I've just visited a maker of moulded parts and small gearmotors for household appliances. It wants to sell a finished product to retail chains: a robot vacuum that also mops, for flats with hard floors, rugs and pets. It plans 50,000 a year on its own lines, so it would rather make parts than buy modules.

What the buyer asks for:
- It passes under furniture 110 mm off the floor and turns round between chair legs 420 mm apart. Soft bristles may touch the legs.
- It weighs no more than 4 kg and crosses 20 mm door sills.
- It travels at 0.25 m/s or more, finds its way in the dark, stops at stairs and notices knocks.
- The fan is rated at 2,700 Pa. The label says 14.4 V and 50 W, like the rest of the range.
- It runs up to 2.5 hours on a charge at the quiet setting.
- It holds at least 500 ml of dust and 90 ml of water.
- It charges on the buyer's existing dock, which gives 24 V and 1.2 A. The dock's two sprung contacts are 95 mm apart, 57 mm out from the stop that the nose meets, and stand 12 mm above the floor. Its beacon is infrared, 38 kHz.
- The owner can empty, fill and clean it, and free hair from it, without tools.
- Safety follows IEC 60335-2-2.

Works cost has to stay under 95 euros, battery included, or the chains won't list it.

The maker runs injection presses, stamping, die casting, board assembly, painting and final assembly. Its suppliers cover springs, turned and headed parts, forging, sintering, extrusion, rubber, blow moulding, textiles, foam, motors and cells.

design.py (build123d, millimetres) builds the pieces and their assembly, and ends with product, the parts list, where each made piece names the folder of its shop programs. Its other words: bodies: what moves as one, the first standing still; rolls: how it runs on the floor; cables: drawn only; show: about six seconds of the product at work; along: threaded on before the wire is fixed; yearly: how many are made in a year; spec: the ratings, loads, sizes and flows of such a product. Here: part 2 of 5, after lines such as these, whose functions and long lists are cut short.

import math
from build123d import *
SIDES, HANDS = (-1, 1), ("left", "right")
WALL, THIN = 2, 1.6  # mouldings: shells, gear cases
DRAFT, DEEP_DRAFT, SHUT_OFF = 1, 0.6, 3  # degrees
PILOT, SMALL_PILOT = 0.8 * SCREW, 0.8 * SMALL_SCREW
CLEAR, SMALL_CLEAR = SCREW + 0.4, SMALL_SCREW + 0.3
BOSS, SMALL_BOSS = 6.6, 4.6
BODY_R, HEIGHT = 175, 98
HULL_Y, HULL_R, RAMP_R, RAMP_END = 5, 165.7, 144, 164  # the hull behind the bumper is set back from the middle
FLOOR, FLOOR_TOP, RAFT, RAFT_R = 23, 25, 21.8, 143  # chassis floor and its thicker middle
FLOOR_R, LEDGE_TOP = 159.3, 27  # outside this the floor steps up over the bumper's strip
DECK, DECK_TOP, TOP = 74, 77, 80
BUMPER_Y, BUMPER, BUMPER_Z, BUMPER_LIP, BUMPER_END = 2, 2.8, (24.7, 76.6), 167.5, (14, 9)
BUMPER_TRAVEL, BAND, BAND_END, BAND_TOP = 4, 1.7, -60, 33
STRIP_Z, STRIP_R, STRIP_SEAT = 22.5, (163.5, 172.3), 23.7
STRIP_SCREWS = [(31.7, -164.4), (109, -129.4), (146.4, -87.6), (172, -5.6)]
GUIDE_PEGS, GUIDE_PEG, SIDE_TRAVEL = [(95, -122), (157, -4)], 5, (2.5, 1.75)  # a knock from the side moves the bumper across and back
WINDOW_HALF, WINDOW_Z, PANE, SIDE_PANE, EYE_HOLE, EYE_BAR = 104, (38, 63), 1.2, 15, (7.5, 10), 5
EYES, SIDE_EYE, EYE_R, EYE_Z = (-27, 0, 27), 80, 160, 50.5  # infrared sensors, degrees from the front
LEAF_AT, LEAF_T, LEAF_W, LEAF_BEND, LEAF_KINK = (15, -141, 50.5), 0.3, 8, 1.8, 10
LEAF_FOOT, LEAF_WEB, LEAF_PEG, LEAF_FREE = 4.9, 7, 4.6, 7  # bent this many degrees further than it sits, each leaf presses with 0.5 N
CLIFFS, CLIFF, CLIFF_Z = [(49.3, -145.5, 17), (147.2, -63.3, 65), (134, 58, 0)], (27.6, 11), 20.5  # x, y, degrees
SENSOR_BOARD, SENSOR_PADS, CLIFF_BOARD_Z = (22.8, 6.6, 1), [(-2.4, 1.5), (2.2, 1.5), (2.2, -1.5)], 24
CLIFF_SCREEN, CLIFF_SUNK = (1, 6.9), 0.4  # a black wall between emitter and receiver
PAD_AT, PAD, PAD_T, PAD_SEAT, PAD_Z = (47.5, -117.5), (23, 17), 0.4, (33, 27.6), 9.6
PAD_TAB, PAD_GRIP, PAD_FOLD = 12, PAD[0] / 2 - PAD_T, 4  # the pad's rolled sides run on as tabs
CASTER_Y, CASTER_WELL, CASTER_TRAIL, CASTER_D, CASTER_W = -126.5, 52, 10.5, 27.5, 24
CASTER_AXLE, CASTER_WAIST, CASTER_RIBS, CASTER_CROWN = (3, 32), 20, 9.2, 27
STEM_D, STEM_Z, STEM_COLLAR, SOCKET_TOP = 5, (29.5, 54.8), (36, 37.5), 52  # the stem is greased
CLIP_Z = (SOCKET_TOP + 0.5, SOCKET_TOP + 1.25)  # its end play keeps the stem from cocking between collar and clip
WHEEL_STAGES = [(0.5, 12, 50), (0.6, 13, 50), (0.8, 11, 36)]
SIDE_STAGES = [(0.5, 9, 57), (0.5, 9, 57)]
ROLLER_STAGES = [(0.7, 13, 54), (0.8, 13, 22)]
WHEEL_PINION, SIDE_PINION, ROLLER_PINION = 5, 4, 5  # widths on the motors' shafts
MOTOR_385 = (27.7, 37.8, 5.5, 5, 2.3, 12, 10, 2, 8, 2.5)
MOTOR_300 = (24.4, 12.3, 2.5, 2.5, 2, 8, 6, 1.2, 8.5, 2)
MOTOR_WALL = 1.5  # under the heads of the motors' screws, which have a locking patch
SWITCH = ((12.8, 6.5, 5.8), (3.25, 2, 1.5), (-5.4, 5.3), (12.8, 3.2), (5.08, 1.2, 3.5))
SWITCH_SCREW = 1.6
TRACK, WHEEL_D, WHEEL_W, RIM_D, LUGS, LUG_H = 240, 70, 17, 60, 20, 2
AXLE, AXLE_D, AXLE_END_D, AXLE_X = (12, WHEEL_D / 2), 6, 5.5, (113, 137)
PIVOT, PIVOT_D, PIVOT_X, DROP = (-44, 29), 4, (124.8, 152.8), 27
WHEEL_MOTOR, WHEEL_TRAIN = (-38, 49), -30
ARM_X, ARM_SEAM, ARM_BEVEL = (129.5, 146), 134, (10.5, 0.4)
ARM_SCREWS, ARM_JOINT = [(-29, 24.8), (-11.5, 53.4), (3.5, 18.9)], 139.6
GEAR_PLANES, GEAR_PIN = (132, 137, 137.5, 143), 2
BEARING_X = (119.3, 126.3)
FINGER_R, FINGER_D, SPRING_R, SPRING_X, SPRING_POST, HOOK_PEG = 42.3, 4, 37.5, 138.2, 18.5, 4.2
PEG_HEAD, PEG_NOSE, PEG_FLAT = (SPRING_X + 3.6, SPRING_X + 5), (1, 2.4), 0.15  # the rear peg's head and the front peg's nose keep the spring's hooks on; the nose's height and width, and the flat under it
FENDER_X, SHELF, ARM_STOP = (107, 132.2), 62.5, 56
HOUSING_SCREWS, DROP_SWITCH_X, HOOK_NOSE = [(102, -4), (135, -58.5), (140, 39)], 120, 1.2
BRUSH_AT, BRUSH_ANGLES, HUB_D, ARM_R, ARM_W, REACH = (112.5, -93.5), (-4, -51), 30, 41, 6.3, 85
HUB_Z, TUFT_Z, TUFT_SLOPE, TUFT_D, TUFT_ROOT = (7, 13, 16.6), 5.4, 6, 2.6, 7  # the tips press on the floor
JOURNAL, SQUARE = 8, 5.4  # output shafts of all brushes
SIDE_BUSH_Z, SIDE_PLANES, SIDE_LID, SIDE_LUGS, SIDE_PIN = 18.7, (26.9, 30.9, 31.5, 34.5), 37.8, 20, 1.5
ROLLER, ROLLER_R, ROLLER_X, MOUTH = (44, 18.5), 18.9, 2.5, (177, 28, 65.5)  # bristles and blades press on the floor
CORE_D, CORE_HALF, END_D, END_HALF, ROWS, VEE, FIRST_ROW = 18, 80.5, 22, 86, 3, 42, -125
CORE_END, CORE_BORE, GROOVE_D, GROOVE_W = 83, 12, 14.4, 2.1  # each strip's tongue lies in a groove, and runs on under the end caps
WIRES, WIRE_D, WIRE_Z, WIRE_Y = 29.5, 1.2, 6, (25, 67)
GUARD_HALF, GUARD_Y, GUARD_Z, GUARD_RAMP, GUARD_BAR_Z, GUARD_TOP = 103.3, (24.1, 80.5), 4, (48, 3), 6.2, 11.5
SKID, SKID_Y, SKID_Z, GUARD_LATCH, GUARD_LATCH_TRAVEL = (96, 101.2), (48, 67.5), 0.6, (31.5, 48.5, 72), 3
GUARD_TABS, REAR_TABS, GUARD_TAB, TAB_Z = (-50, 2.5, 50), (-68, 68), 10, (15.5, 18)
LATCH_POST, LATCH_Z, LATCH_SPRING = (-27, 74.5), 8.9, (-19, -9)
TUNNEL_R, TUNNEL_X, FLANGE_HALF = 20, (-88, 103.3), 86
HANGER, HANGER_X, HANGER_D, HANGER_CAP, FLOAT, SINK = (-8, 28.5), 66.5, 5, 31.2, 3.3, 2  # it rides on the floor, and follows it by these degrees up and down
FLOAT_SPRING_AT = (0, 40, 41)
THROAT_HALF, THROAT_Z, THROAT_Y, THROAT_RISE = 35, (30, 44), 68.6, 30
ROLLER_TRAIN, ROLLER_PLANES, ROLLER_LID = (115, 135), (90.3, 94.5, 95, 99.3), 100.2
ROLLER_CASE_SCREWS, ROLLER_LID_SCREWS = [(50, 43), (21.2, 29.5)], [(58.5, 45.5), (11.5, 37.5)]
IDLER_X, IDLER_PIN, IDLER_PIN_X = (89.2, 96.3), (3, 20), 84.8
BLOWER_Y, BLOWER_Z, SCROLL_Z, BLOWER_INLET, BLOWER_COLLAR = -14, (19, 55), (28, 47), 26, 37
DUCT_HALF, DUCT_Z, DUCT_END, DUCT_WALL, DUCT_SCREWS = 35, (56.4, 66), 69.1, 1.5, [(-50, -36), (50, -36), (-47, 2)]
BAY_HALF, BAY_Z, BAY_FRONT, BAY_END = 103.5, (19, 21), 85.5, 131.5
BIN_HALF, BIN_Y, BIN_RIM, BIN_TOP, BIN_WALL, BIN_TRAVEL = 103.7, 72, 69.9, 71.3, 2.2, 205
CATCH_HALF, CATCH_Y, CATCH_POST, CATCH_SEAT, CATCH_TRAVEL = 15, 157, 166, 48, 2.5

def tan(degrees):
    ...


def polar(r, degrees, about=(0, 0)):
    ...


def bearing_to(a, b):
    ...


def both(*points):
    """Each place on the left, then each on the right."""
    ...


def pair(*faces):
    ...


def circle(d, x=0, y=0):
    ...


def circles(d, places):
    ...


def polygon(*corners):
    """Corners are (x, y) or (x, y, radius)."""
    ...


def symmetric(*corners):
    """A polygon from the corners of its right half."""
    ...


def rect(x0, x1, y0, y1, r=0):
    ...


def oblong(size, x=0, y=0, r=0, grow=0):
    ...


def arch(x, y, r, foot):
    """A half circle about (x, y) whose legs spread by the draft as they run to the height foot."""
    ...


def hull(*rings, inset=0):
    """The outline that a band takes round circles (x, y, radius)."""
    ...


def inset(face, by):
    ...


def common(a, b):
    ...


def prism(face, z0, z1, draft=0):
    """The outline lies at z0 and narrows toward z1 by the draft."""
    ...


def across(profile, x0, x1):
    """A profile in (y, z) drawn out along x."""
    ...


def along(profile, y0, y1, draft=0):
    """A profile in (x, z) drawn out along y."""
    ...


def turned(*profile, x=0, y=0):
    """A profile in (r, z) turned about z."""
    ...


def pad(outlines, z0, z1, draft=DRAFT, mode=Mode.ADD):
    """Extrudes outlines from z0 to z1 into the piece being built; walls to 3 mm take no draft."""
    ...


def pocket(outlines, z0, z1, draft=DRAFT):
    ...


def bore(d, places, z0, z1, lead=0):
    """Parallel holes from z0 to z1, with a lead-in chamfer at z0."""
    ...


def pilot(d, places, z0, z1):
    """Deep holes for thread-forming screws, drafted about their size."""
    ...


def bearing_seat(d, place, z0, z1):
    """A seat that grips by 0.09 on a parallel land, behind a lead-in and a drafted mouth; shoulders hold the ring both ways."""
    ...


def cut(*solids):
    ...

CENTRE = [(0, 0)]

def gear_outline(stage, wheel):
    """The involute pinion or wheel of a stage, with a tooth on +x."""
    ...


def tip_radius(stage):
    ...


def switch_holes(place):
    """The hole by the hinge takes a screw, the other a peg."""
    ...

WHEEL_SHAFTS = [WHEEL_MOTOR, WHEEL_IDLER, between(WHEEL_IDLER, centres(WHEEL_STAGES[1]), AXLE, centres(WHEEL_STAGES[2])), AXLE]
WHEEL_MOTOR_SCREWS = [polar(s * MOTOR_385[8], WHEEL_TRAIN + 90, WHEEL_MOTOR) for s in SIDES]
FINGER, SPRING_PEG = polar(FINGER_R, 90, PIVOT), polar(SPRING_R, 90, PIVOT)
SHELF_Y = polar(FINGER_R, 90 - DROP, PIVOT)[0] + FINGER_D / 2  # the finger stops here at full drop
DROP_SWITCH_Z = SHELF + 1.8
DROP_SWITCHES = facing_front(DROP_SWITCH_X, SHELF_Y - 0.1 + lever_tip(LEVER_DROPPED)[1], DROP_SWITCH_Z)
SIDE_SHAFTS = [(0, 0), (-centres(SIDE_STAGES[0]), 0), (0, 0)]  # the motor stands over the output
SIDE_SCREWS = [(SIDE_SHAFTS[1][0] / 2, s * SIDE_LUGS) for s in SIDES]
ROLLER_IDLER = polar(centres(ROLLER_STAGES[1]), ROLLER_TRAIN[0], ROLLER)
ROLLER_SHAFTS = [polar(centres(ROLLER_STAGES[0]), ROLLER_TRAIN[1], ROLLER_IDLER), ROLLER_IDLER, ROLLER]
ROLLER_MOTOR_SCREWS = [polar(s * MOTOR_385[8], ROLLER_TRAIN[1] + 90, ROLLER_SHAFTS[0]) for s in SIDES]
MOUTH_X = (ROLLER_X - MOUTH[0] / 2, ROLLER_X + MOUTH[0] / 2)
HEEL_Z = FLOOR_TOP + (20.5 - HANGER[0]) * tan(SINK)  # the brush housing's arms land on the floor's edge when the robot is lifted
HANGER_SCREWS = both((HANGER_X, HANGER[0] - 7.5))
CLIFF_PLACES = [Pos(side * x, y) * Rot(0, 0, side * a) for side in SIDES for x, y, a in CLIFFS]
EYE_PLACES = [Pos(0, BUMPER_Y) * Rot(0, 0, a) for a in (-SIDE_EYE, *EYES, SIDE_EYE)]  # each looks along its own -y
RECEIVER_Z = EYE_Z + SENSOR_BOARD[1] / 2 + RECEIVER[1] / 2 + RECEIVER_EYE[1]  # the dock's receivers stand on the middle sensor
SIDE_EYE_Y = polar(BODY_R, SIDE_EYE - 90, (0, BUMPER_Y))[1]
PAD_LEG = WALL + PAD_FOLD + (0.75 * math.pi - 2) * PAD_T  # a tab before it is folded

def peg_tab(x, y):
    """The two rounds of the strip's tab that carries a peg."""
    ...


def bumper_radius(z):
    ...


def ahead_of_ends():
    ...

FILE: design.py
def bumper_room(into=0):
    """The inside of the bumper, or a surface that far into its wall."""
    z0, z1 = BUMPER_Z[0], BUMPER_Z[1] - WALL
    return turned((0, z0), (BODY_R - BUMPER + into, z0), (bumper_radius(z1) - BUMPER + into, z1, 3), (0, z1), y=BUMPER_Y)


def window_band(inward=PANE, outward=0):
    z0, z1 = WINDOW_Z[0] - 1, WINDOW_Z[1] + 1
    return turned((bumper_radius(z0) - inward, z0), (bumper_radius(z0) + outward, z0), (bumper_radius(z1) + outward, z1), (bumper_radius(z1) - inward, z1))


def pane(half, inward=PANE, outward=0, gap=0):
    """A strip of the bumper's outside, toward -y, about the bumper's own middle."""
    return window_band(inward, outward) & along(rect(-half + gap, half - gap, WINDOW_Z[0] + gap, WINDOW_Z[1] - gap, 4 - gap), -260, -100)


def eye_holes(x, receivers=False):
    """Two holes, with a bar between them that keeps the pane's glare from the receiver."""
    (w, h), more = EYE_HOLE, receivers * (RECEIVER_Z - EYE_Z - 1)
    return [oblong((w, h + more), x + s * (EYE_BAR + w) / 2, EYE_Z + more / 2, 2) for s in SIDES]


def front_eyes():
    return [along(hole, -260, y + 10) for a in EYES for x, y in [polar(BODY_R, a - 90)] for hole in eye_holes(x, a == 0)]


def make_bumper():
    z0, z1 = BUMPER_Z
    with BuildPart() as bumper:
        add(turned((BUMPER_LIP, z0), (BODY_R, z0), (bumper_radius(z1), z1, 5), (BUMPER_LIP, z1), y=BUMPER_Y))
        band = turned((BODY_R - 1, z0), (BODY_R + BAND, z0), (BODY_R + BAND - 0.15, BAND_TOP - 2), (BODY_R - 1, BAND_TOP + 1), y=BUMPER_Y)
        add(band & prism(rect(-200, 200, -200, BAND_END), z0, z1, DRAFT))
        cut(bumper_room())
        add(ahead_of_ends(), mode=Mode.INTERSECT)
        bosses = [prism(hull((*p, 2), (*polar(8, bearing_to((0, BUMPER_Y), p), p), 2.1)), z0, z1 - WALL, -0.55) for p in both(*STRIP_SCREWS)]
        add([boss & bumper_room(1) for boss in bosses])
        bore(SMALL_PILOT, both(*STRIP_SCREWS), z0, z0 + 7)
        with Locations(EYE_PLACES[2]):
            cut(pane(WINDOW_HALF, outward=1), *front_eyes())
        seat = oblong((2 * SIDE_PANE * math.sin(math.radians(SIDE_EYE)) + 0.2, WINDOW_Z[1] - WINDOW_Z[0]), SIDE_EYE_Y + 0.2, EYE_Z, 4)
        cut(*[Pos(0, BUMPER_Y) * window_band(outward=1) & across(seat, s * 150, s * 260) for s in SIDES])
        cut(*[across(hole, s * 150, s * 260) for s in SIDES for hole in eye_holes(SIDE_EYE_Y)])
    return bumper.part


def make_bumper_window():
    with BuildPart() as window:
        add(pane(WINDOW_HALF, PANE - 0.06, gap=0.15))
    return window.part


def make_side_window():
    with BuildPart() as window:
        add(pane(SIDE_PANE, PANE - 0.06, gap=0.15))
    return window.part


def make_bumper_strip():
    screws = both(*STRIP_SCREWS)
    with BuildPart() as strip:
        with BuildSketch(mode=Mode.PRIVATE) as outline:
            add(circle(2 * STRIP_R[1], 0, BUMPER_Y + 0.4))
            add(circles(5.6, screws))
            add(circle(2 * STRIP_R[0], 0, HULL_Y), mode=Mode.SUBTRACT)
            add(pair(*[hull(*peg_tab(*peg)) for peg in GUIDE_PEGS]))
            add([Pos(0, -BUMPER_TRAVEL / 2) * place * oblong(CLIFF, r=3.6, grow=2.8) for place in CLIFF_PLACES], mode=Mode.SUBTRACT)
            add([circle(CASTER_WELL + 9, 0, CASTER_Y - BUMPER_TRAVEL - 1), *circles(HUB_D + 4, both((BRUSH_AT[0], BRUSH_AT[1] - BUMPER_TRAVEL)))], mode=Mode.SUBTRACT)
            add(symmetric((HULL_R - 9, 6), (HULL_R + 18, BUMPER_END[0] + 4), (HULL_R + 18, 200)), mode=Mode.SUBTRACT)
        pad(outline.sketch, STRIP_Z, BUMPER_Z[0])
        pad(circles(GUIDE_PEG, both(*GUIDE_PEGS)), BUMPER_Z[0], LEDGE_TOP + 0.5)
        chamfer(strip.edges().group_by(Axis.Z)[-1], 0.4)
        bore(SMALL_CLEAR, screws, STRIP_Z, BUMPER_Z[0])
        bore(4, screws, STRIP_Z, STRIP_SEAT)
    return strip.part


def leaf_blade():
    """The length of the spring's straight blade, from its kink to the bumper's wall."""
    root, way = Vector(LEAF_AT[0], LEAF_AT[1] - BUMPER_Y) + Vector(*leaf_kink(LEAF_BEND)), Vector(*polar(1, -LEAF_KINK))
    r = bumper_radius(LEAF_AT[2] + LEAF_W) - BUMPER
    return math.sqrt(root.dot(way) ** 2 - root.length**2 + r**2) - root.dot(way)


def leaf_kink(r, part=1):
    return polar(r, 90 - LEAF_KINK * part, (LEAF_WEB, -LEAF_FOOT - 2 * LEAF_BEND - LEAF_T))


def make_bumper_spring():
    inner, outer, half = LEAF_BEND, LEAF_BEND + LEAF_T, 3.5
    face, z0 = -LEAF_FOOT - outer, outer + 0.5
    with BuildPart() as leaf:
        pad(rect(-half, half, -LEAF_FOOT + 1, LEAF_PEG + 2.4), 0, LEAF_T)
        add(across(polygon((1 - LEAF_FOOT, 0), (face, 0, outer), (face, z0), (face + LEAF_T, z0), (face + LEAF_T, LEAF_T, inner), (1 - LEAF_FOOT, LEAF_T)), -half, half))
        with BuildSketch(Plane.XY.offset(z0)):
            with BuildLine():
                tips = [polar(leaf_blade(), -LEAF_KINK, leaf_kink(r)) for r in (inner, outer)]
                for r, tip in zip((inner, outer), tips):
                    Line((-half, leaf_kink(r, 0)[1]), leaf_kink(r, 0))
                    ThreePointArc(leaf_kink(r, 0), leaf_kink(r, 0.5), leaf_kink(r))
                    Line(leaf_kink(r), tip)
                Line(*tips)
                Line((-half, face), (-half, face + LEAF_T))
            make_face()
        extrude(amount=LEAF_W, dir=(0, 0, 1))
        bore(SMALL_CLEAR, CENTRE, 0, LEAF_T)
        bore(2, [(0, LEAF_PEG)], 0, LEAF_T)
    return leaf.part


# Underside fittings
def make_cliff_window():
    with BuildPart() as window:
        add(prism(oblong(CLIFF, r=1.8), FLOOR, CLIFF_Z, DRAFT))
        chamfer(window.edges().group_by(Axis.Z)[0], 0.4)
        add(prism(oblong(CLIFF, r=1, grow=-1.06), FLOOR, FLOOR_TOP, DRAFT))  # glued into the chassis
        cut(prism(oblong(SENSOR_BOARD, r=0.3, grow=0.2), FLOOR_TOP, CLIFF_BOARD_Z, DRAFT), prism(oblong((20.6, SENSOR_BOARD[1]), r=0.5), CLIFF_BOARD_Z, CLIFF_Z + 1.2, DRAFT))
        pocket(oblong(CLIFF_SCREEN, grow=0.05), CLIFF_Z, CLIFF_BOARD_Z, 0)
    return window.part


def make_cliff_screen():
    """A black blade between emitter and receiver, from their board down through the pane."""
    with BuildPart() as screen:
        pad(oblong((CLIFF_SCREEN[1], CLIFF_BOARD_Z - CLIFF_Z - CLIFF_SUNK)), 0, CLIFF_SCREEN[0])
    return screen.part


def pad_face():
    return oblong((2 * (PAD_GRIP - PAD_T), PAD[1]), r=1.5)

def make_charging_pad(folded=True):
    """Its two tabs pass through the seat and are folded over inside."""
    inner, outer, x = PAD_T, 2 * PAD_T, PAD_GRIP + PAD_T
    fold = [(x, WALL + PAD_T, outer), (PAD_GRIP - PAD_FOLD, WALL + PAD_T), (PAD_GRIP - PAD_FOLD, WALL), (PAD_GRIP, WALL, inner)]
    leg = polygon((0, -PAD_T), (x, -PAD_T, outer), *(fold if folded else [(x, PAD_LEG), (PAD_GRIP, PAD_LEG)]), (PAD_GRIP, 0, inner), (0, 0))
    with BuildPart() as contact:
        pad(pad_face(), -PAD_T, 0)
        add([along(face, -PAD_TAB / 2, PAD_TAB / 2) for face in pair(leg)])
    return contact.part


def caster_egg(z, front, half, grow=0):
    points = [(0, front), (0.55 * half, front + 0.1 * (9 - front)), (0.9 * half, front + 0.45 * (9 - front)), (half, 9), (0.86 * half, 17), (0.5 * half, 20.5), (0, 21)]
    points = [(x * (1 + grow / half), 5 + (y - 5) * (1 + grow / 19), z) for x, y in points]
    return Wire([Edge.make_spline([Vector(*p) for p in points + [(-x, y, z) for x, y, z in points[-2:0:-1]]], periodic=True)])


def caster_bowl(grow=0, lift=0):
    return Solid.make_loft([caster_egg(9.5 + lift, -5, 17.6, grow), caster_egg(13.5 + lift * 0.8, -17, 18.5, grow), caster_egg(CASTER_WAIST, -23.5, 19, grow)])


def caster_arch(half, r, z0):
    """The hood over the caster's wheel, or the room in it."""
    top = CASTER_D / 2 + r
    side = across(polygon((CASTER_TRAIL - r - 0.8, z0), (40, z0), (40, top), (CASTER_TRAIL - r - 0.5, top, r - 0.5)), -20, 20)
    plan = common(rect(-half, half, -20, 39), circle(2 * CASTER_CROWN, 0, CASTER_TRAIL - r + CASTER_CROWN))[0]
    return side & prism(plan, z0, 40, DEEP_DRAFT)


def make_caster_holder():
    half, z, r = CASTER_W / 2 + 0.9, CASTER_D / 2, CASTER_AXLE[0] / 2
    with BuildPart() as holder:
        add(caster_bowl())
        add([caster_bowl(0, -0.9) & prism(rect(s * CASTER_RIBS - 0.9, s * CASTER_RIBS + 0.9, 2.5 * abs(s) - 21, -5.5), CASTER_WAIST - 1.5, 0, 2) for s in (-1, 0, 1)])
        cut(caster_bowl(-2, 2.2) - caster_arch(half + 1.7, z + 2.9, 9) - prism(oblong((40, 8), 0, CASTER_TRAIL), 0, z + 4))
        add(caster_arch(half + 1.7, z + 2.9, 9) & prism(rect(-20, 20, -20, 15), CASTER_WAIST, 40, DRAFT))
        pad(circle(STEM_D + 4), CASTER_WAIST + 0.5, STEM_COLLAR[0])
        cut(caster_arch(half, z + 1, 5))
        cut(across(arch(CASTER_TRAIL, z, r + 0.02, 5), -CASTER_AXLE[1] / 2 - 0.3, CASTER_AXLE[1] / 2 + 0.3))
        lips = [polygon((CASTER_TRAIL + s * (r - 0.2), z - 0.9), (CASTER_TRAIL + s * (r + 0.6), z - 0.1), (CASTER_TRAIL + s * (r + 0.6), z - 3.2)) for s in SIDES]
        add([across(lip, s * (half + 0.2), s * (half + 1.6)) for lip in lips for s in SIDES])  # the axle clicks in past these
        bore(STEM_D - 0.05, CENTRE, STEM_COLLAR[0], STEM_Z[0], 0.3)
    return holder.part


def make_caster_wheel():
    half, r = CASTER_W / 2, CASTER_D / 2
    with BuildPart() as wheel:
        with BuildSketch(Plane.XZ):
            with BuildLine():
                ThreePointArc((r - 3, -half), (r, 0), (r - 3, half))
                Polyline((r - 3, half), (0, half), (0, -half), (r - 3, -half))
            make_face()
        revolve(axis=Axis.Z)
        cut(*[turned((3.7, s * half), (r - 4.8, s * half), (r - 5, s * 1.2), (3.9, s * 1.2)) for s in SIDES])  # cored from both sides
        pad([circle(6.4)], half, half + 0.5)
        pad([circle(6.4)], -half, -half - 0.5)
        for side in SIDES:
            pocket(circle(CASTER_AXLE[0] + 0.4), side * (half + 0.5), 0, DEEP_DRAFT)
    return wheel.part


def make_caster_stem():
    r, (z0, z1), (c0, c1) = STEM_D / 2, STEM_Z, STEM_COLLAR
    with BuildPart() as stem:
        add(turned((0, z0), (r - 0.4, z0), (r, z0 + 0.4), (r, c0), (4, c0), (4, c1), (r, c1), (r, z1 - 0.4), (r - 0.4, z1), (0, z1)))
        pocket(circle(STEM_D + 1) - circle(4), *CLIP_Z)  # DIN 6799 groove
    return stem.part


# Gears
def toothed_wheel(stage, z0, z1, hub):
    """A wheel whose web is thinned from both sides."""
    pad(gear_outline(stage, True), z0, z1, 0)
    rim, sunk = 2 * tip_radius(stage) - 4.2 * stage[0] - 3, (z1 - z0 - THIN) / 2
    pocket(circle(rim) - circle(hub), z0, z0 + sunk)
    pocket(circle(rim) - circle(hub), z1, z1 - sunk)


def motor_pinion(stage, width, shaft):
    with BuildPart() as pinion:
        pad(gear_outline(stage, False), 0, width, 0)
        bore(shaft - 0.06, CENTRE, 0, width)  # pressed on the knurl of the motor's shaft
    return pinion.part


def make_wheel_pinion():
    return motor_pinion(WHEEL_STAGES[0], WHEEL_PINION, MOTOR_385[4])


def make_side_pinion():
    return motor_pinion(SIDE_STAGES[0], SIDE_PINION, MOTOR_300[4])


def make_roller_pinion():
    return motor_pinion(ROLLER_STAGES[0], ROLLER_PINION, MOTOR_385[4])


def make_first_wheel_gear():
    p = [x - GEAR_PLANES[0] for x in GEAR_PLANES]
    with BuildPart() as gear:
        toothed_wheel(WHEEL_STAGES[0], 0.4, p[1] - 0.4, 10)
        pad(gear_outline(WHEEL_STAGES[1], False), p[1] - 0.4, p[3], 0)
        pad(circle(5), 0.4, 0)
        bore(GEAR_PIN + 0.15, CENTRE, 0, p[3], 0.3)
    return gear.part


def make_second_wheel_gear():
    p = [x - GEAR_PLANES[0] for x in GEAR_PLANES]
    with BuildPart() as gear:
        toothed_wheel(WHEEL_STAGES[1], p[2] + 0.4, p[3] - 0.4, 11.2)
        pad(gear_outline(WHEEL_STAGES[2], False), 0, p[2] + 0.4, 0)
        pad(circle(5), p[3] - 0.4, p[3])
        bore(GEAR_PIN + 0.15, CENTRE, 0, p[3], 0.3)
    return gear.part


def make_axle_gear():
    shoulder, width = BEARING_X[1] + 5 - GEAR_PLANES[0], GEAR_PLANES[1] - GEAR_PLANES[0]
    with BuildPart() as gear:
        toothed_wheel(WHEEL_STAGES[2], 0, width, 12)
        pad(circle(8.2), 0, shoulder)
        bore(AXLE_D - 0.08, CENTRE, shoulder, width, 0.3)
    return gear.part


def make_side_idler():
    z = SIDE_PLANES
    with BuildPart() as gear:
        toothed_wheel(SIDE_STAGES[0], z[2], z[3], 7)
        pad(gear_outline(SIDE_STAGES[1], False), z[0], z[2], 0)
        pad(circle(4.4), z[3], z[3] + 1)
        bore(SIDE_PIN + 0.12, CENTRE, z[0], z[3] + 1)
    return gear.part


def make_side_output_gear():
    z, land, upper, lower = SIDE_PLANES, 2.8, JOURNAL / 2 - 0.04, JOURNAL / 2 - 0.07  # a parallel land runs in each end of the bush
    with BuildPart() as gear:
        toothed_wheel(SIDE_STAGES[1], z[0], z[1], 11)
        add(turned((0, z[0]), (upper, z[0]), (upper, z[0] - land), (lower, SIDE_BUSH_Z + land), (lower, SIDE_BUSH_Z), (lower - 0.06, HUB_Z[2]), (0, HUB_Z[2])))
        pad(oblong((SQUARE, SQUARE), r=0.5), HUB_Z[2], HUB_Z[0] + 2.8, DEEP_DRAFT)  # a washer on its end holds the hub
        pocket(circle(4), z[1], HUB_Z[2] + 6)
        pilot(PILOT, CENTRE, HUB_Z[0] + 2.8, HUB_Z[2] + 6)
    return gear.part


def make_roller_idler():
    p = [x - ROLLER_PLANES[0] for x in ROLLER_PLANES]
    with BuildPart() as gear:
        toothed_wheel(ROLLER_STAGES[0], p[2], p[3], 12.8)
        pad(gear_outline(ROLLER_STAGES[1], False), 0, p[2], 0)
        pad(circle(6.4), p[3], p[3] + 0.4)
        bore(3.15, CENTRE, 0, p[3] + 0.4, 0.3)
    return gear.part


def make_roller_output_gear():
    width = ROLLER_PLANES[1] - ROLLER_PLANES[0]
    with BuildPart() as gear:
        pad(gear_outline(ROLLER_STAGES[1], True), 0, width, 0)
        pad(circle(10.4), 0, -0.3)
        pad(circle(JOURNAL + 0.08), -0.3, -5.8, 0)  # seat of the 688 bearing
        pad(oblong((SQUARE, SQUARE), r=0.5), -5.8, -11, DEEP_DRAFT)
        chamfer(gear.edges().group_by(Axis.Z)[0], 0.3)
        pocket(circle(3.6), width, -4.5)
        pocket(circle(11.4) - circle(7), width, 1.8)
    return gear.part


# Wheel modules. Case and lid are drawn in (y, z), and their own z runs outward.
def arm_outline(by=0):
    rings = [(*PIVOT, 5.8), (*WHEEL_MOTOR, 12.6), (*ARM_SCREWS[2], 3.8), *[(*p, tip_radius(s) + 2.6) for p, s in zip(WHEEL_SHAFTS[1:], WHEEL_STAGES)]]
    return hull(*rings, inset=by)


def under_nose():
    """Where the mould reaches under the nose of the spring's peg; the face that the hook lies on falls toward the peg's root."""
    y, z, wide = SPRING_PEG[0] - HOOK_PEG / 2 + PEG_FLAT, SPRING_PEG[1], PEG_NOSE[1] + 0.6
    return prism(oblong((wide, wide), y, z), PEG_HEAD[0], ARM_X[0], -SHUT_OFF) & prism(rect(y - 5, y, z - 5, z + 5), PEG_HEAD[0], ARM_X[0], -DRAFT)


def arm_case():
    x0, inner, nose = ARM_X[0], ARM_X[0] + 1.8, HOOK_PEG / 2 + PEG_NOSE[0]
    with BuildPart() as case:
        pad(arm_outline(), ARM_SEAM, x0)
        pad(rect(AXLE[0] - 4, AXLE[0] + 4, AXLE[1] + 16, ARM_STOP), ARM_SEAM, x0, DEEP_DRAFT)  # stops against the housing
        pad(hull((*FINGER, FINGER_D / 2), (PIVOT[0] + 1, WHEEL_MOTOR[1] + 8, 4.5)), ARM_SEAM, x0, DEEP_DRAFT)
        pad(circle(FINGER_D - 0.1, *FINGER), x0, x0 - 7.5, DEEP_DRAFT)  # presses the drop switch
        pad([circle(HOOK_PEG, *SPRING_PEG), oblong((nose, PEG_NOSE[1]), SPRING_PEG[0] - nose / 2, SPRING_PEG[1])], ARM_SEAM, PEG_HEAD[1])  # takes the spring's front hook
        cut(under_nose())
        pad(circle(17.6, *AXLE), x0, BEARING_X[0])
        pocket(arm_outline(THIN), ARM_SEAM, inner)
        pad(circles(SMALL_BOSS, ARM_SCREWS), inner, ARM_JOINT, DEEP_DRAFT)
        pad(circle(8.8, *PIVOT), inner, ARM_SEAM)
        pad(circles(5, WHEEL_SHAFTS[1:3]), inner, GEAR_PLANES[0] - 0.1)
        bearing_seat(13, AXLE, BEARING_X[0], BEARING_X[0] + 5)  # two 686 bearings
        bearing_seat(13, AXLE, inner, BEARING_X[1])
        pocket(circle(10.8, *AXLE), BEARING_X[0], inner)
        bore(MOTOR_385[6] + 0.1, [WHEEL_MOTOR], x0, inner)
        bore(2.8, WHEEL_MOTOR_SCREWS, x0, inner)
        bore(5.4, WHEEL_MOTOR_SCREWS, x0 + MOTOR_WALL, inner)
        pocket(circle(PIVOT_D + 0.3, *PIVOT), x0, ARM_SEAM)
        bore(GEAR_PIN - 0.03, WHEEL_SHAFTS[1:3], GEAR_PLANES[0], x0 + 0.9)  # the lid carries the other ends of the pins and shuts them in
        pilot(SMALL_PILOT, ARM_SCREWS, ARM_JOINT, x0 + 1)
    return case.part


def arm_bevel(x):
    y, slope = ARM_BEVEL
    return Plane.XZ * prism(polygon((y, x), (y + 25, x - 25 * slope), (y + 25, x + 9), (y, x + 9)), -80, 0)


def arm_lid():
    x1 = ARM_X[1]
    with BuildPart() as lid:
        pad(arm_outline(), ARM_SEAM, x1)
        cut(arm_bevel(x1))
        cut(prism(arm_outline(THIN), ARM_SEAM, x1 - THIN, DRAFT) - arm_bevel(x1 - THIN))
        pad(circle(8.9, *PIVOT), x1 - 1, ARM_SEAM)
        pad(circles(6.3, ARM_SCREWS), x1 - 1, ARM_JOINT)
        pocket(circles(SMALL_BOSS + 0.3, ARM_SCREWS), ARM_SEAM, ARM_JOINT)
        pad(circles(5, WHEEL_SHAFTS[1:3]), x1 - 1, GEAR_PLANES[3] + 0.1)
        pocket(circles(4.2, ARM_SCREWS), x1, ARM_JOINT + THIN)
        bore(SMALL_CLEAR, ARM_SCREWS, ARM_JOINT, x1)
        pocket(circle(PIVOT_D + 0.4, *PIVOT), x1, ARM_SEAM, DEEP_DRAFT)
        bore(GEAR_PIN + 0.04, WHEEL_SHAFTS[1:3], GEAR_PLANES[3] + 0.1, x1 - 1.2, 0.3)
    return lid.part


def wheel_room():
    """What the wheel and its arm sweep inside the housing."""
    r, x0, x1 = WHEEL_D / 2 + 1.5, FENDER_X[0] + 2.2, FENDER_X[1] - WALL
    over = arch(*AXLE, r, FLOOR) + rect(SHELF_Y - 1, AXLE[0], FLOOR, SHELF)
    wheel = across(over, 100, 140) & prism(rect(x0, x1, -30, 60), FLOOR, DECK, DEEP_DRAFT)
    channel = lambda y0, y1, top: prism(rect(ARM_X[0] - 0.5, ARM_X[1] + 0.65, y0, y1), FLOOR, top, DEEP_DRAFT)
    return wheel + channel(-51.6, 31, ARM_STOP) + channel(-51.6, AXLE[0] - 7, SHELF) + prism(rect(100, x1, SHELF_Y - 1, -14), FLOOR, SHELF, DEEP_DRAFT)


def motor_way():
    return prism(rect(100, ARM_X[0] + 0.4, -60, SHELF_Y + 3), FLOOR, SHELF - 1, DEEP_DRAFT)


def under_peg():
    return prism(rect(ARM_SEAM - 0.3, SPRING_X + 5.5, SPRING_POST - 3.1, SPRING_POST + 3.1), ARM_STOP - 1, SPRING_PEG[1], DRAFT)


def wheel_housing():
    x0, x1, r = *FENDER_X, WHEEL_D / 2 + 3.3
    with BuildPart() as housing:
        add(across(arch(*AXLE, r, FLOOR_TOP) + rect(-30, AXLE[0], FLOOR_TOP, SHELF + 1.8), 100, 140))
        pad(rect(x0, x1, SHELF_Y - 0.45, 60), FLOOR_TOP, DECK, DEEP_DRAFT, Mode.INTERSECT)
        pad(rect(ARM_X[0] + 0.3, x1 - 0.45, SHELF_Y, -8), SHELF + 1, SHELF + 7.5, DEEP_DRAFT)  # the finger's stop
        pad(rect(ARM_X[0] - 2.7, ARM_X[1] + 2.8, -53.8, 33.2, 2), FLOOR_TOP, ARM_STOP + WALL, DEEP_DRAFT)
        pad([hull((x, y, 3.6), (max(x, x0 + 1), min(max(y, -52), 31), 4.5)) for x, y in HOUSING_SCREWS], FLOOR_TOP, FLOOR_TOP + WALL)
        add(across(arch(*PIVOT, 4, FLOOR_TOP), ARM_X[1], PIVOT_X[1] + 1) & prism(rect(140, PIVOT_X[1], -60, 0), FLOOR_TOP, 40, DRAFT))
        pad(rect(x1 - 1.2, ARM_SEAM + 0.2, SPRING_POST - 9, SPRING_POST + 6), ARM_STOP + 1, SPRING_PEG[1] + 3)
        cut(wheel_room(), motor_way(), under_peg())
        screw, peg = switch_holes(DROP_SWITCHES[1])
        pad(circle(SWITCH[1][1] - 0.1, *peg), DROP_SWITCH_Z, DROP_SWITCH_Z + 3)
        pad(circle(3.8, *screw), SHELF, SHELF - 2.8)
        bore(0.8 * SWITCH_SCREW, [screw], DROP_SWITCH_Z, SHELF - 2.8)
        add(across(circle(HOOK_PEG, SPRING_POST, SPRING_PEG[1]), ARM_SEAM - 0.5, PEG_HEAD[0]))  # takes the spring's rear hook
        add(across(circle(HOOK_PEG + 1, SPRING_POST, SPRING_PEG[1]), *PEG_HEAD))
        cut(across(circle(PIVOT_D - 0.06, *PIVOT), ARM_X[1], PIVOT_X[1]))
        bore(CLEAR, HOUSING_SCREWS, FLOOR_TOP, FLOOR_TOP + WALL)
    return housing.part


def make_right_arm_case():
    return arm_case()


def make_left_arm_case():
    return mirror(arm_case(), Plane.XY)


def make_right_arm_lid():
    return arm_lid()


def make_left_arm_lid():
    return mirror(arm_lid(), Plane.XY)


def make_right_wheel_housing():
    return wheel_housing()


def make_left_wheel_housing():
    return mirror(wheel_housing(), Plane.YZ)


def make_wheel():
    half, hub = WHEEL_W / 2, BEARING_X[0] - TRACK / 2
    with BuildPart() as wheel:
        pad(circle(RIM_D), 0, half)
        pad(circle(RIM_D), 0, -half + 0.3)
        pocket(circle(RIM_D - 2 * WALL - 0.3), half, -half + 0.3 + WALL)
        pad(circle(12.4), -half + 1, hub - 0.6)
        pad(circle(8.2), hub - 0.6, hub)
        pad(circle(23) - circle(19.6), -half + 1, half - 1)  # dust lip round the bearing boss
        with PolarLocations(0, 6):
            pad(rect(11, RIM_D / 2 - 1.5, -0.7, 0.7), -half + 1, 1)
        bore(AXLE_END_D - 0.08, CENTRE, hub, AXLE_X[0] - TRACK / 2, 0.3)
    return wheel.part


def make_tyre():
    half, r, step = WHEEL_W / 2, WHEEL_D / 2, 360 / LUGS
    lug = lambda a: polygon(polar(r - LUG_H - 0.5, a - 6.2), *[polar(r - 0.1, a + k * 4.8) for k in (-1, 0, 1)], polar(r - LUG_H - 0.5, a + 6.2))
    with BuildPart() as tyre:
        for side in SIDES:
            pad(circle(2 * (r - LUG_H)), 0, side * half)
            pad([lug(step * (k + (side > 0) / 2)) for k in range(LUGS)], side * 1.2, side * half)
        pad(circle(WHEEL_D), -1.2, 1.2)
        cut(prism(circle(RIM_D), 0, half, DRAFT), prism(circle(RIM_D), 0, -half, DRAFT))
    return tyre.part


def axle_profile():
    """The wheel's end is stepped down, so that its knurl passes the bearings and the wheel has a shoulder."""
    r, end, step, length = AXLE_D / 2, AXLE_END_D / 2, BEARING_X[0] - AXLE_X[0], AXLE_X[1] - AXLE_X[0]
    return (0, 0), (end - 0.4, 0), (end, 0.4), (end, step), (r, step + 0.25), (r, length - 0.4), (r - 0.4, length), (0, length)


def make_wheel_axle():  # knurled at both ends
    with BuildPart() as axle:
        add(turned(*axle_profile()))
    return axle.part


def coil(outer, wire, length):
    with BuildPart() as spring:
        pad(circle(outer) - circle(outer - 2 * wire), 0, length, 0)
    return spring.part


# Coil springs: outside, wire, fitted length, free length, active coils
WHEEL_SPRING = (7, 0.7, SPRING_POST - SPRING_PEG[0] + HOOK_PEG + 0.8, 34.5, 32)  # presses the tyre down with less than it carries, so the body stays on its stops
FLOAT_SPRING = (8, 0.5, DUCT_Z[0] - FLOAT_SPRING_AT[2], 21, 6)  # 1.2 N: with its weight, keeps the brush housing on the floor
CATCH_SPRING = (9.6, 0.6, CATCH_SEAT - BAY_Z[1] - BIN_WALL, 34, 7)
GUARD_SPRING = (3, 0.3, LATCH_SPRING[1] - LATCH_SPRING[0], 13, 10)
TURRET_SPRING = GUARD_SPRING  # 1 N holds the cap forward


def make_wheel_spring():
    outer, wire, length = WHEEL_SPRING[:3]
    with BuildPart() as spring:
        add(coil(outer, wire, length))
        cut(*[along(circle(outer - 2 * wire - 0.1, 0, z), -outer, outer) for z in ((outer - wire) / 2, length - (outer - wire) / 2)])  # the eyes of its hooks
    return spring.part


def make_float_spring():
    return coil(*FLOAT_SPRING[:3])


def make_catch_spring():
    return coil(*CATCH_SPRING[:3])


def make_guard_spring():
    return coil(*GUARD_SPRING[:3])


# Side brushes
def side_outline(by=0):
    return hull(*[(*p, tip_radius(SIDE_STAGES[0]) + 2.2) for p in SIDE_SHAFTS[:2]], inset=by)


def side_lugs():
    return [hull((x, y, 3.8), (x, y * 0.7, 5)) for x, y in SIDE_SCREWS]


def make_side_gear_case():
    with BuildPart() as case:
        pad(side_outline(), SIDE_LID, FLOOR_TOP)
        pad(side_lugs(), SIDE_LID, SIDE_LID - WALL)
        pad(circle(15.9), FLOOR_TOP, SIDE_BUSH_Z - 1)
        pad(circle(4.5, *SIDE_SHAFTS[1]), FLOOR_TOP, FLOOR_TOP + 1)
        pocket(side_outline(1.4), SIDE_LID, FLOOR_TOP + 1.4)
        pad(circle(4.5, *SIDE_SHAFTS[1]), FLOOR_TOP + 1, SIDE_PLANES[0] - 0.1)
        bearing_seat(12, (0, 0), FLOOR_TOP + 1.4, SIDE_BUSH_Z)  # sintered bush 8 x 12 x 8
        bore(JOURNAL + 1, CENTRE, SIDE_BUSH_Z - 1, SIDE_BUSH_Z)
        bore(SIDE_PIN - 0.02, [SIDE_SHAFTS[1]], FLOOR_TOP, SIDE_PLANES[0])
        bore(CLEAR, SIDE_SCREWS, SIDE_LID - WALL, SIDE_LID)
    return case.part


def make_side_gear_lid():
    top = SIDE_LID + THIN
    with BuildPart() as lid:
        pad([side_outline(), *side_lugs()], SIDE_LID, top)
        pad(side_outline(1.5) - side_outline(2.6), SIDE_LID, SIDE_LID - 1.2)
        pad(circle(4.5, *SIDE_SHAFTS[1]), SIDE_LID, SIDE_PLANES[3] + 1.2)
        bore(SIDE_PIN + 0.04, [SIDE_SHAFTS[1]], SIDE_PLANES[3] + 1.2, SIDE_LID, 0.3)
        bore(MOTOR_300[6] + 0.1, CENTRE, SIDE_LID, top)
        bore(2.2, [(0, s * MOTOR_300[8]) for s in SIDES], SIDE_LID, top)
        bore(CLEAR, SIDE_SCREWS, SIDE_LID, top)
    return lid.part


def make_felt_washer():
    with BuildPart() as washer:
        pad(circle(15) - circle(JOURNAL + 0.1), 0, 1)
    return washer.part


TUFT_PLACES = [Rot(0, 0, 120 * k) * Pos(ARM_R, 0, TUFT_Z) * Rot(0, TUFT_SLOPE, 0) for k in range(3)]


def make_side_brush():  # hub and arms are one soft moulding
    low, waist, seat = HUB_Z
    r = HUB_D / 2
    arm = along(polygon((5, low + 0.3), (11, low - 0.3), (ARM_R, TUFT_Z - 2.2), (ARM_R + 0.3, TUFT_Z + 2.2), (r - 0.5, waist + 0.1), (5, waist + 0.1)), -6, 6)
    side = [(0, ARM_W / 2 + 0.2), (7, ARM_W / 2 + 0.2), (r - 2.5, ARM_W / 2 + 1.5), (r + 1.5, ARM_W / 2 + 0.2), (50, ARM_W / 2 + 0.2)]  # each arm flares where it meets the hub
    with BuildPart() as brush:
        add(turned((0, low), (r - 2.2, low, 6.8), (r, waist), (r - 0.2, seat + 2), (0, seat + 2)))
        with PolarLocations(0, 3):
            add(arm & prism(polygon(*side, *[(x, -y) for x, y in side[::-1]]), waist + 1, 0, 2))
        pad(polygon((0.3 - r, -1.8), (0.3 - r, 1.8), (3.5 - r, 0.6), (3.5 - r, -0.6)), waist, low + 2, 2)  # the nub opposite the first arm
        cut(turned((0, seat), (5.8, seat), (6, low + 2.4), (r - 4.6, low + 2.8, 2), (r - 2, waist), (r - 1.8, seat + 2), (0, seat + 2)))
        pocket(oblong((SQUARE + 0.1, SQUARE + 0.1), r=0.5), seat, low + 2.7, DEEP_DRAFT)  # stretches over the washer on the shaft's end
        pocket(circle(7.5), low - 1, low + 2.8)
        cut(*[place * across(circle(TUFT_D), -TUFT_ROOT, 1) for place in TUFT_PLACES])
    return brush.part


def make_tuft():
    length, strands = REACH - ARM_R, 9
    spread = lambda x, k: (2.1 + 5.4 * (x / length) ** 1.25) * (2 * k / strands - 1)
    strand = lambda k: [(x, spread(x, k + part)) for x, part in ((length - k % 3 * 0.5, 0.2), (length - k % 3 * 0.5, 0.8), (17 + k * 7 % 11, 1))]
    tips = [p for k in range(strands) for p in strand(k)]
    with BuildPart() as tuft:
        pad(polygon((0.9, -2.1), (18, spread(18, 0)), *tips[:-1], (18, spread(18, strands)), (0.9, 2.1)), -1.1, 1.1)
        add(across(circle(TUFT_D), -TUFT_ROOT, 1.5))
    return tuft.part


# Roller; its own z runs along it
def twist(z):
    return VEE * abs(z / CORE_HALF) ** 1.5


def vee_groove(wide, floor, top, half, flare=0):
    """A groove that follows a strip; its walls run along x, the way that the strip goes in, but one may lean out by the flare."""
    def section(z):
        y, lean = polar(CORE_D / 2, twist(z) - VEE / 2)[1], math.copysign(wide / 2, flare)
        foot = math.sqrt(floor ** 2 / 4 - (y + lean) ** 2) - 0.1
        return Pos(0, y, z) * polygon((foot, lean), (foot - 1.2, -lean), (CORE_D, -lean), (CORE_D, lean + (CORE_D - foot) * tan(flare))).outer_wire()
    return Solid.make_loft([section(CORE_HALF * k / 8) for k in range(-9, 10)]) & prism(circle(top) - circle(floor), -half, half)


def vee_strip(root, tip, reach):
    """A strip on the core that sweeps back toward both ends, notched for the guard's wires."""
    section = polygon((CORE_D / 2 - 1.5, -root / 2), (reach, -tip / 2), (reach, tip / 2), (CORE_D / 2 - 1.5, root / 2)).outer_wire()
    with BuildPart() as strip:
        add(Solid.make_loft([Pos(0, 0, z) * Rot(0, 0, twist(z)) * section for z in (CORE_HALF * k / 8 for k in range(-8, 9))]))
        pocket(circle(CORE_D + 0.08), -END_HALF, END_HALF, 0)
        add(Rot(0, 0, VEE / 2) * vee_groove(GROOVE_W - 0.1, GROOVE_D + 0.1, CORE_D + 0.4, CORE_HALF - 0.5))
        add(Rot(0, 0, VEE / 2) * vee_groove(GROOVE_W - 0.1, GROOVE_D + 0.1, CORE_D + 0.08, CORE_END - 0.1))
        for side in SIDES:
            pocket(circle(50) - circle(2 * (ROLLER[1] - WIRE_Z - WIRE_D)), side * WIRES - 1.2, side * WIRES + 1.2)
    return strip.part


def make_roller_blade():
    return vee_strip(3, 1.2, ROLLER_R - 0.2)


def make_bristle_row():
    return vee_strip(3.6, 11.5, ROLLER_R - 0.95)


def core_grooves():
    """Four of the six lie 30 degrees off the way that their slide draws, and have one wall leaning that way"""
    return [Rot(0, 0, 180 * k / ROWS) * vee_groove(GROOVE_W, GROOVE_D, CORE_D + 2, CORE_END + 0.5, (0, 31, -31)[k % ROWS]) for k in range(2 * ROWS)]


def make_roller_core():
    with BuildPart() as core:
        Cylinder(CORE_D / 2, 2 * CORE_END)
        cut(*core_grooves())
        for side in SIDES:
            pocket(circle(CORE_BORE), side * CORE_END, side * 1, DEEP_DRAFT)
    return core.part


def make_roller_end():
    skirt = CORE_HALF + 0.2  # it holds the strips' tongues down
    with BuildPart() as end:
        add(turned((0, END_HALF), (END_D / 2, END_HALF), (END_D / 2 - 0.3, skirt), (CORE_D / 2 + 0.15, skirt), (CORE_D / 2 + 0.08, CORE_END), (0, CORE_END)))
        pad(circle(CORE_BORE - 0.06), CORE_END, CORE_HALF - 6, DEEP_DRAFT)
        pocket(oblong((SQUARE + 0.3, SQUARE + 0.3), r=0.5), END_HALF, END_HALF - 5, DEEP_DRAFT)
        pocket(circle(9.2) - circle(6), CORE_HALF - 6, CORE_HALF - 1.5)
        bore(3 - 0.04, CENTRE, END_HALF - 5, CORE_HALF - 6, 0.3)  # takes the grooved half of the idle pin
    return end.part


def make_bearing_cap():
    width, shape = IDLER_X[1] - IDLER_X[0], arch(0, 0, END_D / 2 + 0.1, 8.2 - ROLLER[1])
    with BuildPart() as cap:
        pad(shape, 0, width, DEEP_DRAFT)
        pocket(inset(shape, 1.8) - circle(10.6), width, WALL)
        bore(7 - 0.09, CENTRE, 0, 3, 0.3)  # 683 bearing
        bore(5.2, CENTRE, 3, width - 1.6)
    return cap.part


def tunnel(grow, x0, x1, r=TUNNEL_R, foot=GUARD_TOP):
    return across(arch(*ROLLER, r + grow, foot), x0 - 1, x1 + 1) & prism(rect(x0, x1, 0, 90), foot, 50, DEEP_DRAFT)


def throat_core():
    (z0, z1), front, rear = THROAT_Z, THROAT_Y - 20, THROAT_Y + 12
    side = polygon((rear, z0 - 1), (front, z0 - 1), (front, z1 - 19 * tan(THROAT_RISE)), (rear, z1 + 13 * tan(THROAT_RISE)))
    return across(side, -50, 50) & along(rect(-THROAT_HALF, THROAT_HALF, z0, z1, 2), rear, front - 1, DEEP_DRAFT)


def drive_slot():
    return across((arch(*ROLLER, 9.9, 5) + arch(*ROLLER_IDLER, 3.5, ROLLER[1]) + hull((*ROLLER_IDLER, 3.45), (*ROLLER, 3))).faces()[0], TUNNEL_X[0] - 1, MOUTH_X[0] + 1)


def tab_windows():
    return [along(rect(x - GUARD_TAB / 2 - 0.3, x + GUARD_TAB / 2 + 0.3, *TAB_Z), 15, GUARD_Y[0] + 1) for x in GUARD_TABS]


def spring_spigot():
    return circle(FLOAT_SPRING[0] - 1.6, *FLOAT_SPRING_AT[:2]) - circle(3.4, *FLOAT_SPRING_AT[:2])

def make_brush_housing():
    x0, flange = TUNNEL_X[0], GUARD_TOP + 1.8
    with BuildPart() as housing:
        add([tunnel(WALL, x0, MOUTH_X[1] + WALL), tunnel(WALL, MOUTH_X[1], TUNNEL_X[1], END_D / 2 + 0.3)])
        roof = across(polygon((46, 20), (THROAT_Y, 20), (THROAT_Y, THROAT_Z[1] + 3), (46, THROAT_Z[1] + 3 - (THROAT_Y - 46) * tan(THROAT_RISE))), -50, 50)
        add(roof & prism(rect(-THROAT_HALF - 2.4, THROAT_HALF + 2.4, 40, THROAT_Y - 1), GUARD_TOP, 50, DEEP_DRAFT))
        pad(rect(-THROAT_HALF - 6, THROAT_HALF + 6, THROAT_Y - 2.4, THROAT_Y), GUARD_TOP, THROAT_Z[1] + 5, DEEP_DRAFT)
        pad(rect(-THROAT_HALF - 6, THROAT_HALF + 6, THROAT_Y - 4.2, THROAT_Y - 1), GUARD_TOP, FLOOR_TOP + 1, DEEP_DRAFT)
        pad(rect(-FLANGE_HALF, FLANGE_HALF, ROLLER[0] + TUNNEL_R + 1, GUARD_Y[1] + 3), GUARD_TOP, flange)
        (ya, za), (yb, zb) = ROLLER_CASE_SCREWS
        bosses = [arch(ya, za, 2.4, 36), hull((yb, zb, 2.4), (yb + 5, zb, 2.4), (yb + 1.5, GUARD_TOP + 0.8, 0.7))]
        add([across(boss, x0, x0 + 10) & prism(rect(x0 - 5, x0 + 9.5, 0, 90), GUARD_TOP, 50, DEEP_DRAFT) for boss in bosses])
        arm = polygon((HANGER[0], HANGER[1] - 2.1), (10, HANGER[1] - 2.1), (12, HEEL_Z), (21, HEEL_Z), (21.8, GUARD_TOP), (23, GUARD_TOP), (25, FLOOR_TOP), (29, HANGER[1] + 2.1), (HANGER[0], HANGER[1] + 2.1))
        add([across(arm, -80, 80) & prism(oblong((4.5, 90), s * HANGER_X), GUARD_TOP, 50, DEEP_DRAFT) for s in SIDES])
        pad(circle(FLOAT_SPRING[0] + 1, *FLOAT_SPRING_AT[:2]), FLOAT_SPRING_AT[2] - 3, FLOAT_SPRING_AT[2])
        pad(spring_spigot(), FLOAT_SPRING_AT[2], FLOAT_SPRING_AT[2] + 3)
        add([across(circle(HANGER_D, *HANGER), s * HANGER_X - 4.4, s * HANGER_X + 4.4) for s in SIDES])
        cut(tunnel(0, *MOUTH_X, foot=5), tunnel(0, MOUTH_X[1] - 2, TUNNEL_X[1] - 1.9, END_D / 2 + 0.3, 5), drive_slot())
        pocket(rect(-THROAT_HALF + 0.5, THROAT_HALF - 0.5, 58, THROAT_Y - 3, 1), GUARD_TOP, THROAT_Z[0] + 1, DEEP_DRAFT)  # funnel below the throat
        cut(throat_core(), *tab_windows(), *[across(circle(SMALL_PILOT, *p), x0, x0 + 7.5) for p in ROLLER_CASE_SCREWS])
        pocket([rect(x - GUARD_TAB / 2 - 0.4, x + GUARD_TAB / 2 + 0.4, GUARD_Y[1] - 2, GUARD_Y[1] + 0.15) for x in REAR_TABS], GUARD_TOP, flange)
        pad(circle(4.4, *LATCH_POST), GUARD_TOP, LATCH_Z - 0.2)
        pad(circle(4.4, *LATCH_POST), flange, flange + 1.8)
        bore(SMALL_PILOT, [LATCH_POST], LATCH_Z - 0.2, flange + 1.8)
        y, (s0, s1) = LATCH_POST[1], LATCH_SPRING
        pad(rect(s0 + 4, s1 + 1.5, y - 3, y + 3) - rect(s0, s1, y - 1.7, y + 1.7), GUARD_TOP, LATCH_Z - 0.4)  # the latch spring's seat
        pad([rect(-GUARD_LATCH[1] + 3, s0 - 1, y + k * 5.3 - 0.6, y + k * 5.3 + 0.6) for k in SIDES], GUARD_TOP, LATCH_Z + 0.4)
    return housing.part


def make_hanger_cap():
    end = (HANGER_CAP - HANGER[1] - 2.1 / math.cos(math.radians(FLOAT))) / tan(FLOAT)
    with BuildPart() as cap:
        pad(rect(-5, 5, -11.5, end, 1.5), 0, WALL)
        bore(CLEAR, [(0, HANGER_SCREWS[0][1] - HANGER[0])], 0, WALL)
    return cap.part


def roller_case_outline(by=0):
    radii = [12.6, *[tip_radius(s) + 2.2 for s in ROLLER_STAGES]]
    return hull(*[(*p, r) for p, r in zip(ROLLER_SHAFTS, radii)], *[(*p, 4.2) for p in ROLLER_CASE_SCREWS], inset=by)


def roller_lid_lugs():
    return [hull((*p, 2.7), (*polar(3.5, bearing_to(p, ROLLER_IDLER), p), 3)) for p in ROLLER_LID_SCREWS]


def make_roller_gear_case():  # drawn in (y, z)
    back, inner, rim = TUNNEL_X[0], TUNNEL_X[0] - 1.8, -ROLLER_LID
    with BuildPart() as case:
        pad([roller_case_outline(), *roller_lid_lugs()], rim, back, DEEP_DRAFT)
        pad(circle(19.5, *ROLLER) + hull((*ROLLER_IDLER, 3.2), (*ROLLER, 2)), back, back + 4)
        pocket(roller_case_outline(THIN), rim, inner, DEEP_DRAFT)
        pad(circle(6.4, *ROLLER_IDLER), inner, -ROLLER_PLANES[0] + 0.1)
        bearing_seat(16, ROLLER, inner, back + 3)  # 688 bearing
        bore(13.4, [ROLLER], back + 3, back + 4)
        bore(MOTOR_385[6] + 0.1, ROLLER_SHAFTS[:1], back, inner)
        bore(2.8, ROLLER_MOTOR_SCREWS, back, inner)
        bore(5.4, ROLLER_MOTOR_SCREWS, back - MOTOR_WALL, inner)
        bore(IDLER_PIN[0] - 0.04, [ROLLER_IDLER], 0.1 - ROLLER_PLANES[0], -IDLER_PIN_X, 0.3)
        bore(SMALL_CLEAR, ROLLER_CASE_SCREWS, back, inner)
        pilot(SMALL_PILOT, ROLLER_LID_SCREWS, rim, back - 3)
    return case.part


def make_roller_gear_lid():
    rim, outer, pin_end = -ROLLER_LID, -ROLLER_LID - THIN, -IDLER_PIN_X - IDLER_PIN[1] - 0.2
    with BuildPart() as lid:
        pad([roller_case_outline(), *roller_lid_lugs()], rim, outer)
        pad(circle(6.4, *ROLLER_IDLER), rim, rim + 0.4)
        pad(circle(6.4, *ROLLER_IDLER), outer, pin_end - 1)
        pad(common(roller_case_outline(THIN + 0.1) - roller_case_outline(THIN + 1.2), rect(0, 90, 0, 11)), rim, rim + 1.2)
        bore(IDLER_PIN[0] + 0.04, [ROLLER_IDLER], rim + 0.4, pin_end, 0.3)
        bore(SMALL_CLEAR, ROLLER_LID_SCREWS, rim, outer)
    return lid.part


def guard_skin(lift=0):
    """What lies above the guard's underside, which ramps up toward the front."""
    rise = GUARD_RAMP[1] / (GUARD_RAMP[0] - GUARD_Y[0])
    return across(polygon((0, GUARD_Z + lift + rise * GUARD_RAMP[0]), (GUARD_RAMP[0], GUARD_Z + lift), (120, GUARD_Z + lift), (120, 50), (0, 50)), -150, 150)


def make_guard():
    (y0, y1), (x0, x1), top = GUARD_Y, MOUTH_X, GUARD_Z + WALL
    l0, l1, ly = -GUARD_LATCH[1], -GUARD_LATCH[0], GUARD_LATCH[2]
    with BuildPart() as guard:
        add(prism(rect(-GUARD_HALF, GUARD_HALF, y0, y1, 1), 0, 20) & guard_skin() - guard_skin(WALL))
        ends = rect(-GUARD_HALF, GUARD_HALF, y0, y1, 1) - rect(-GUARD_HALF + 1.3, GUARD_HALF - 1.3, y0 + 1.2, 90)
        slits = [rect(x - GUARD_TAB / 2 - 1, x + GUARD_TAB / 2 + 1, 0, 30) for x in GUARD_TABS]
        add([prism(f, top - 1, GUARD_TOP, DEEP_DRAFT) & guard_skin(1) for f in (ends - slits).faces()])
        pad(rect(x0, x1, y0 + 0.3, MOUTH[1]), GUARD_Z + GUARD_RAMP[1] + 0.3, GUARD_BAR_Z)  # the front bar is level, between the ramps
        pad(rect(x0 - 1, x1 + 1, MOUTH[2] - 3, MOUTH[2] + 1.5), top - 0.5, top + 1)
        pad(rect(x0 - 1, x1 + 1, MOUTH[2] - 1.3, MOUTH[2] + 0.2), top, GUARD_TOP)
        pocket(rect(x0, x1, MOUTH[1], MOUTH[2] - 3), 0, 12, 0)
        pocket(rect(x0, x1, MOUTH[2] - 4, MOUTH[2]), GUARD_Z, GUARD_Z + 0.9)  # the lip's seat
        pad([oblong((3.4, 3.7), ROLLER_X + s * WIRES, y0 + 2.05, 0.5) for s in SIDES], top + 1.6, WIRE_Z - 1.5)
        runner = across(polygon((SKID_Y[0] - 1, GUARD_Z + 0.5), (SKID_Y[0] + 6, SKID_Z, 6), (SKID_Y[1] - 4, SKID_Z, 4), (SKID_Y[1] + 1, GUARD_Z + 0.5)), -GUARD_HALF, GUARD_HALF)
        add([runner & prism(face, GUARD_Z + 0.5, 0, DRAFT) for face in pair(rect(*SKID, *SKID_Y))])  # the skids on which the housing rides
        pocket(pair(rect(SKID[0] + 1.6, SKID[1] - 1.6, SKID_Y[0] + 6, SKID_Y[1] - 4)), top, SKID_Z + THIN)
        pad(rect(IDLER_X[1] + 0.3, IDLER_X[1] + 2.1, ROLLER[0] - 7, ROLLER[0] + 7), top - 0.2, ROLLER[1] + 2)  # keeps the roller on its drive
        pad(rect(IDLER_X[0] + 2.5, IDLER_X[1] + 1, ROLLER[0] - 7, ROLLER[0] + 7), top - 0.2, 8.1)
        front = polygon((y0, 8.5), (y0 + 1.15, 8.5), (y0 + 1.05, TAB_Z[1] - 0.3), (y0 + 0.2, TAB_Z[1] - 0.3), (y0 - 0.55, TAB_Z[0] + 0.5), (y0 - 0.55, TAB_Z[0] + 0.05), (y0 - 0.08, TAB_Z[0] + 0.05))
        rear = polygon((y1, top - 1), (y1 - 1.25, top - 1), (y1 - 1.1, 15.9), (y1 - 0.2, 15.9), (y1 + 0.65, GUARD_TOP + 2.8), (y1 + 0.65, GUARD_TOP + 2.4), (y1 + 0.1, GUARD_TOP + 1.85))  # a ramp lets go once the latch is open
        add([across(hook, x - GUARD_TAB / 2, x + GUARD_TAB / 2) for hook, places in ((front, GUARD_TABS), (rear, REAR_TABS)) for x in places])
        add(along(polygon((l0 - 2, top), (l0 + 2.5, top), (l0 - 0.6, top + 3.6), (l0 - 1.9, top + 3.6)), ly - 1, 90) & prism(rect(l0 - 5, l1, ly - 0.9, y1), top, GUARD_TOP, DRAFT))  # its ramp drives the latch aside
        pocket(rect(l0 + 2.5, l1 + 0.2, ly, 90), 0, 8, 0)
        pocket(rect(l0 - 0.2, l1, ly, 90), GUARD_Z, GUARD_Z + 1.5)
        pocket(rect(-l1, -l0, ly, 90) - rect(-l1 + 1, -l0 - 1, ly + 1, 95), GUARD_Z, GUARD_Z + 0.5)  # the latch's blind twin
        cut(*[along(circle(WIRE_D, ROLLER_X + s * WIRES, WIRE_Z), *WIRE_Y) for s in SIDES])
    return guard.part


def make_guard_wire():
    with BuildPart() as wire:
        Cylinder(WIRE_D / 2, WIRE_Y[1] - WIRE_Y[0], align=(Align.CENTER, Align.CENTER, Align.MIN))
    return wire.part


LIP = [(0, 0), (-3, 0), (-6.8, -4.3), (-6.1, -4.8), (-2.4, -1.4), (0, -1.4)]  # section from its seat's rear corner


def make_guard_lip():
    with BuildPart() as lip:
        pad(polygon(*LIP), -MOUTH[0] / 2 + 0.3, MOUTH[0] / 2 - 0.3, 0)
    return lip.part


def make_guard_latch():
    l0, l1, (x, y) = -GUARD_LATCH[1], -GUARD_LATCH[0] - GUARD_LATCH_TRAVEL, LATCH_POST
    y0, y1, lean = GUARD_LATCH[2] + 0.2, y + 4.5, 0.06
    with BuildPart() as latch:
        pad(rect(l0, l1, y0, GUARD_Y[1]), GUARD_Z, GUARD_Z + 1.4)
        add(Solid.extrude(Pos(0, 0, GUARD_Z + 1.4) * rect(l0 + 3, l1, y0, y1), (lean, -lean, LATCH_Z - GUARD_Z - 1.4)))  # leans, for draft both ways
        pad(rect(l0 + 3 + lean, LATCH_SPRING[0], y - 4.5, y1 - lean), LATCH_Z, GUARD_TOP - 0.1)
        pad(rect(l1 - 3.2, l1 - 1, y0 + 0.5, GUARD_Y[1] - 0.5), GUARD_Z, GUARD_Z - 1.2)  # thumb rib
        add(across(circle(2, y, GUARD_TOP - 1.6), LATCH_SPRING[0] - 1, LATCH_SPRING[0] + 2.5))
        pocket(rect(l0 + 4.6, l1 - 1.6, y0 + 1.6, y1 - 1.6), GUARD_TOP, GUARD_Z + 1.6)
        pocket(rect(x - 2.2 - GUARD_LATCH_TRAVEL, x + 2.2, y - 2.35, y + 2.35, 2.1), LATCH_Z, GUARD_TOP)
    return latch.part


# Air way
def duct_outline(by=0, past=0):
    r = DUCT_HALF - by
    return symmetric((r, BLOWER_Y - 28 + by, 22 - by), (r, DUCT_END + past))
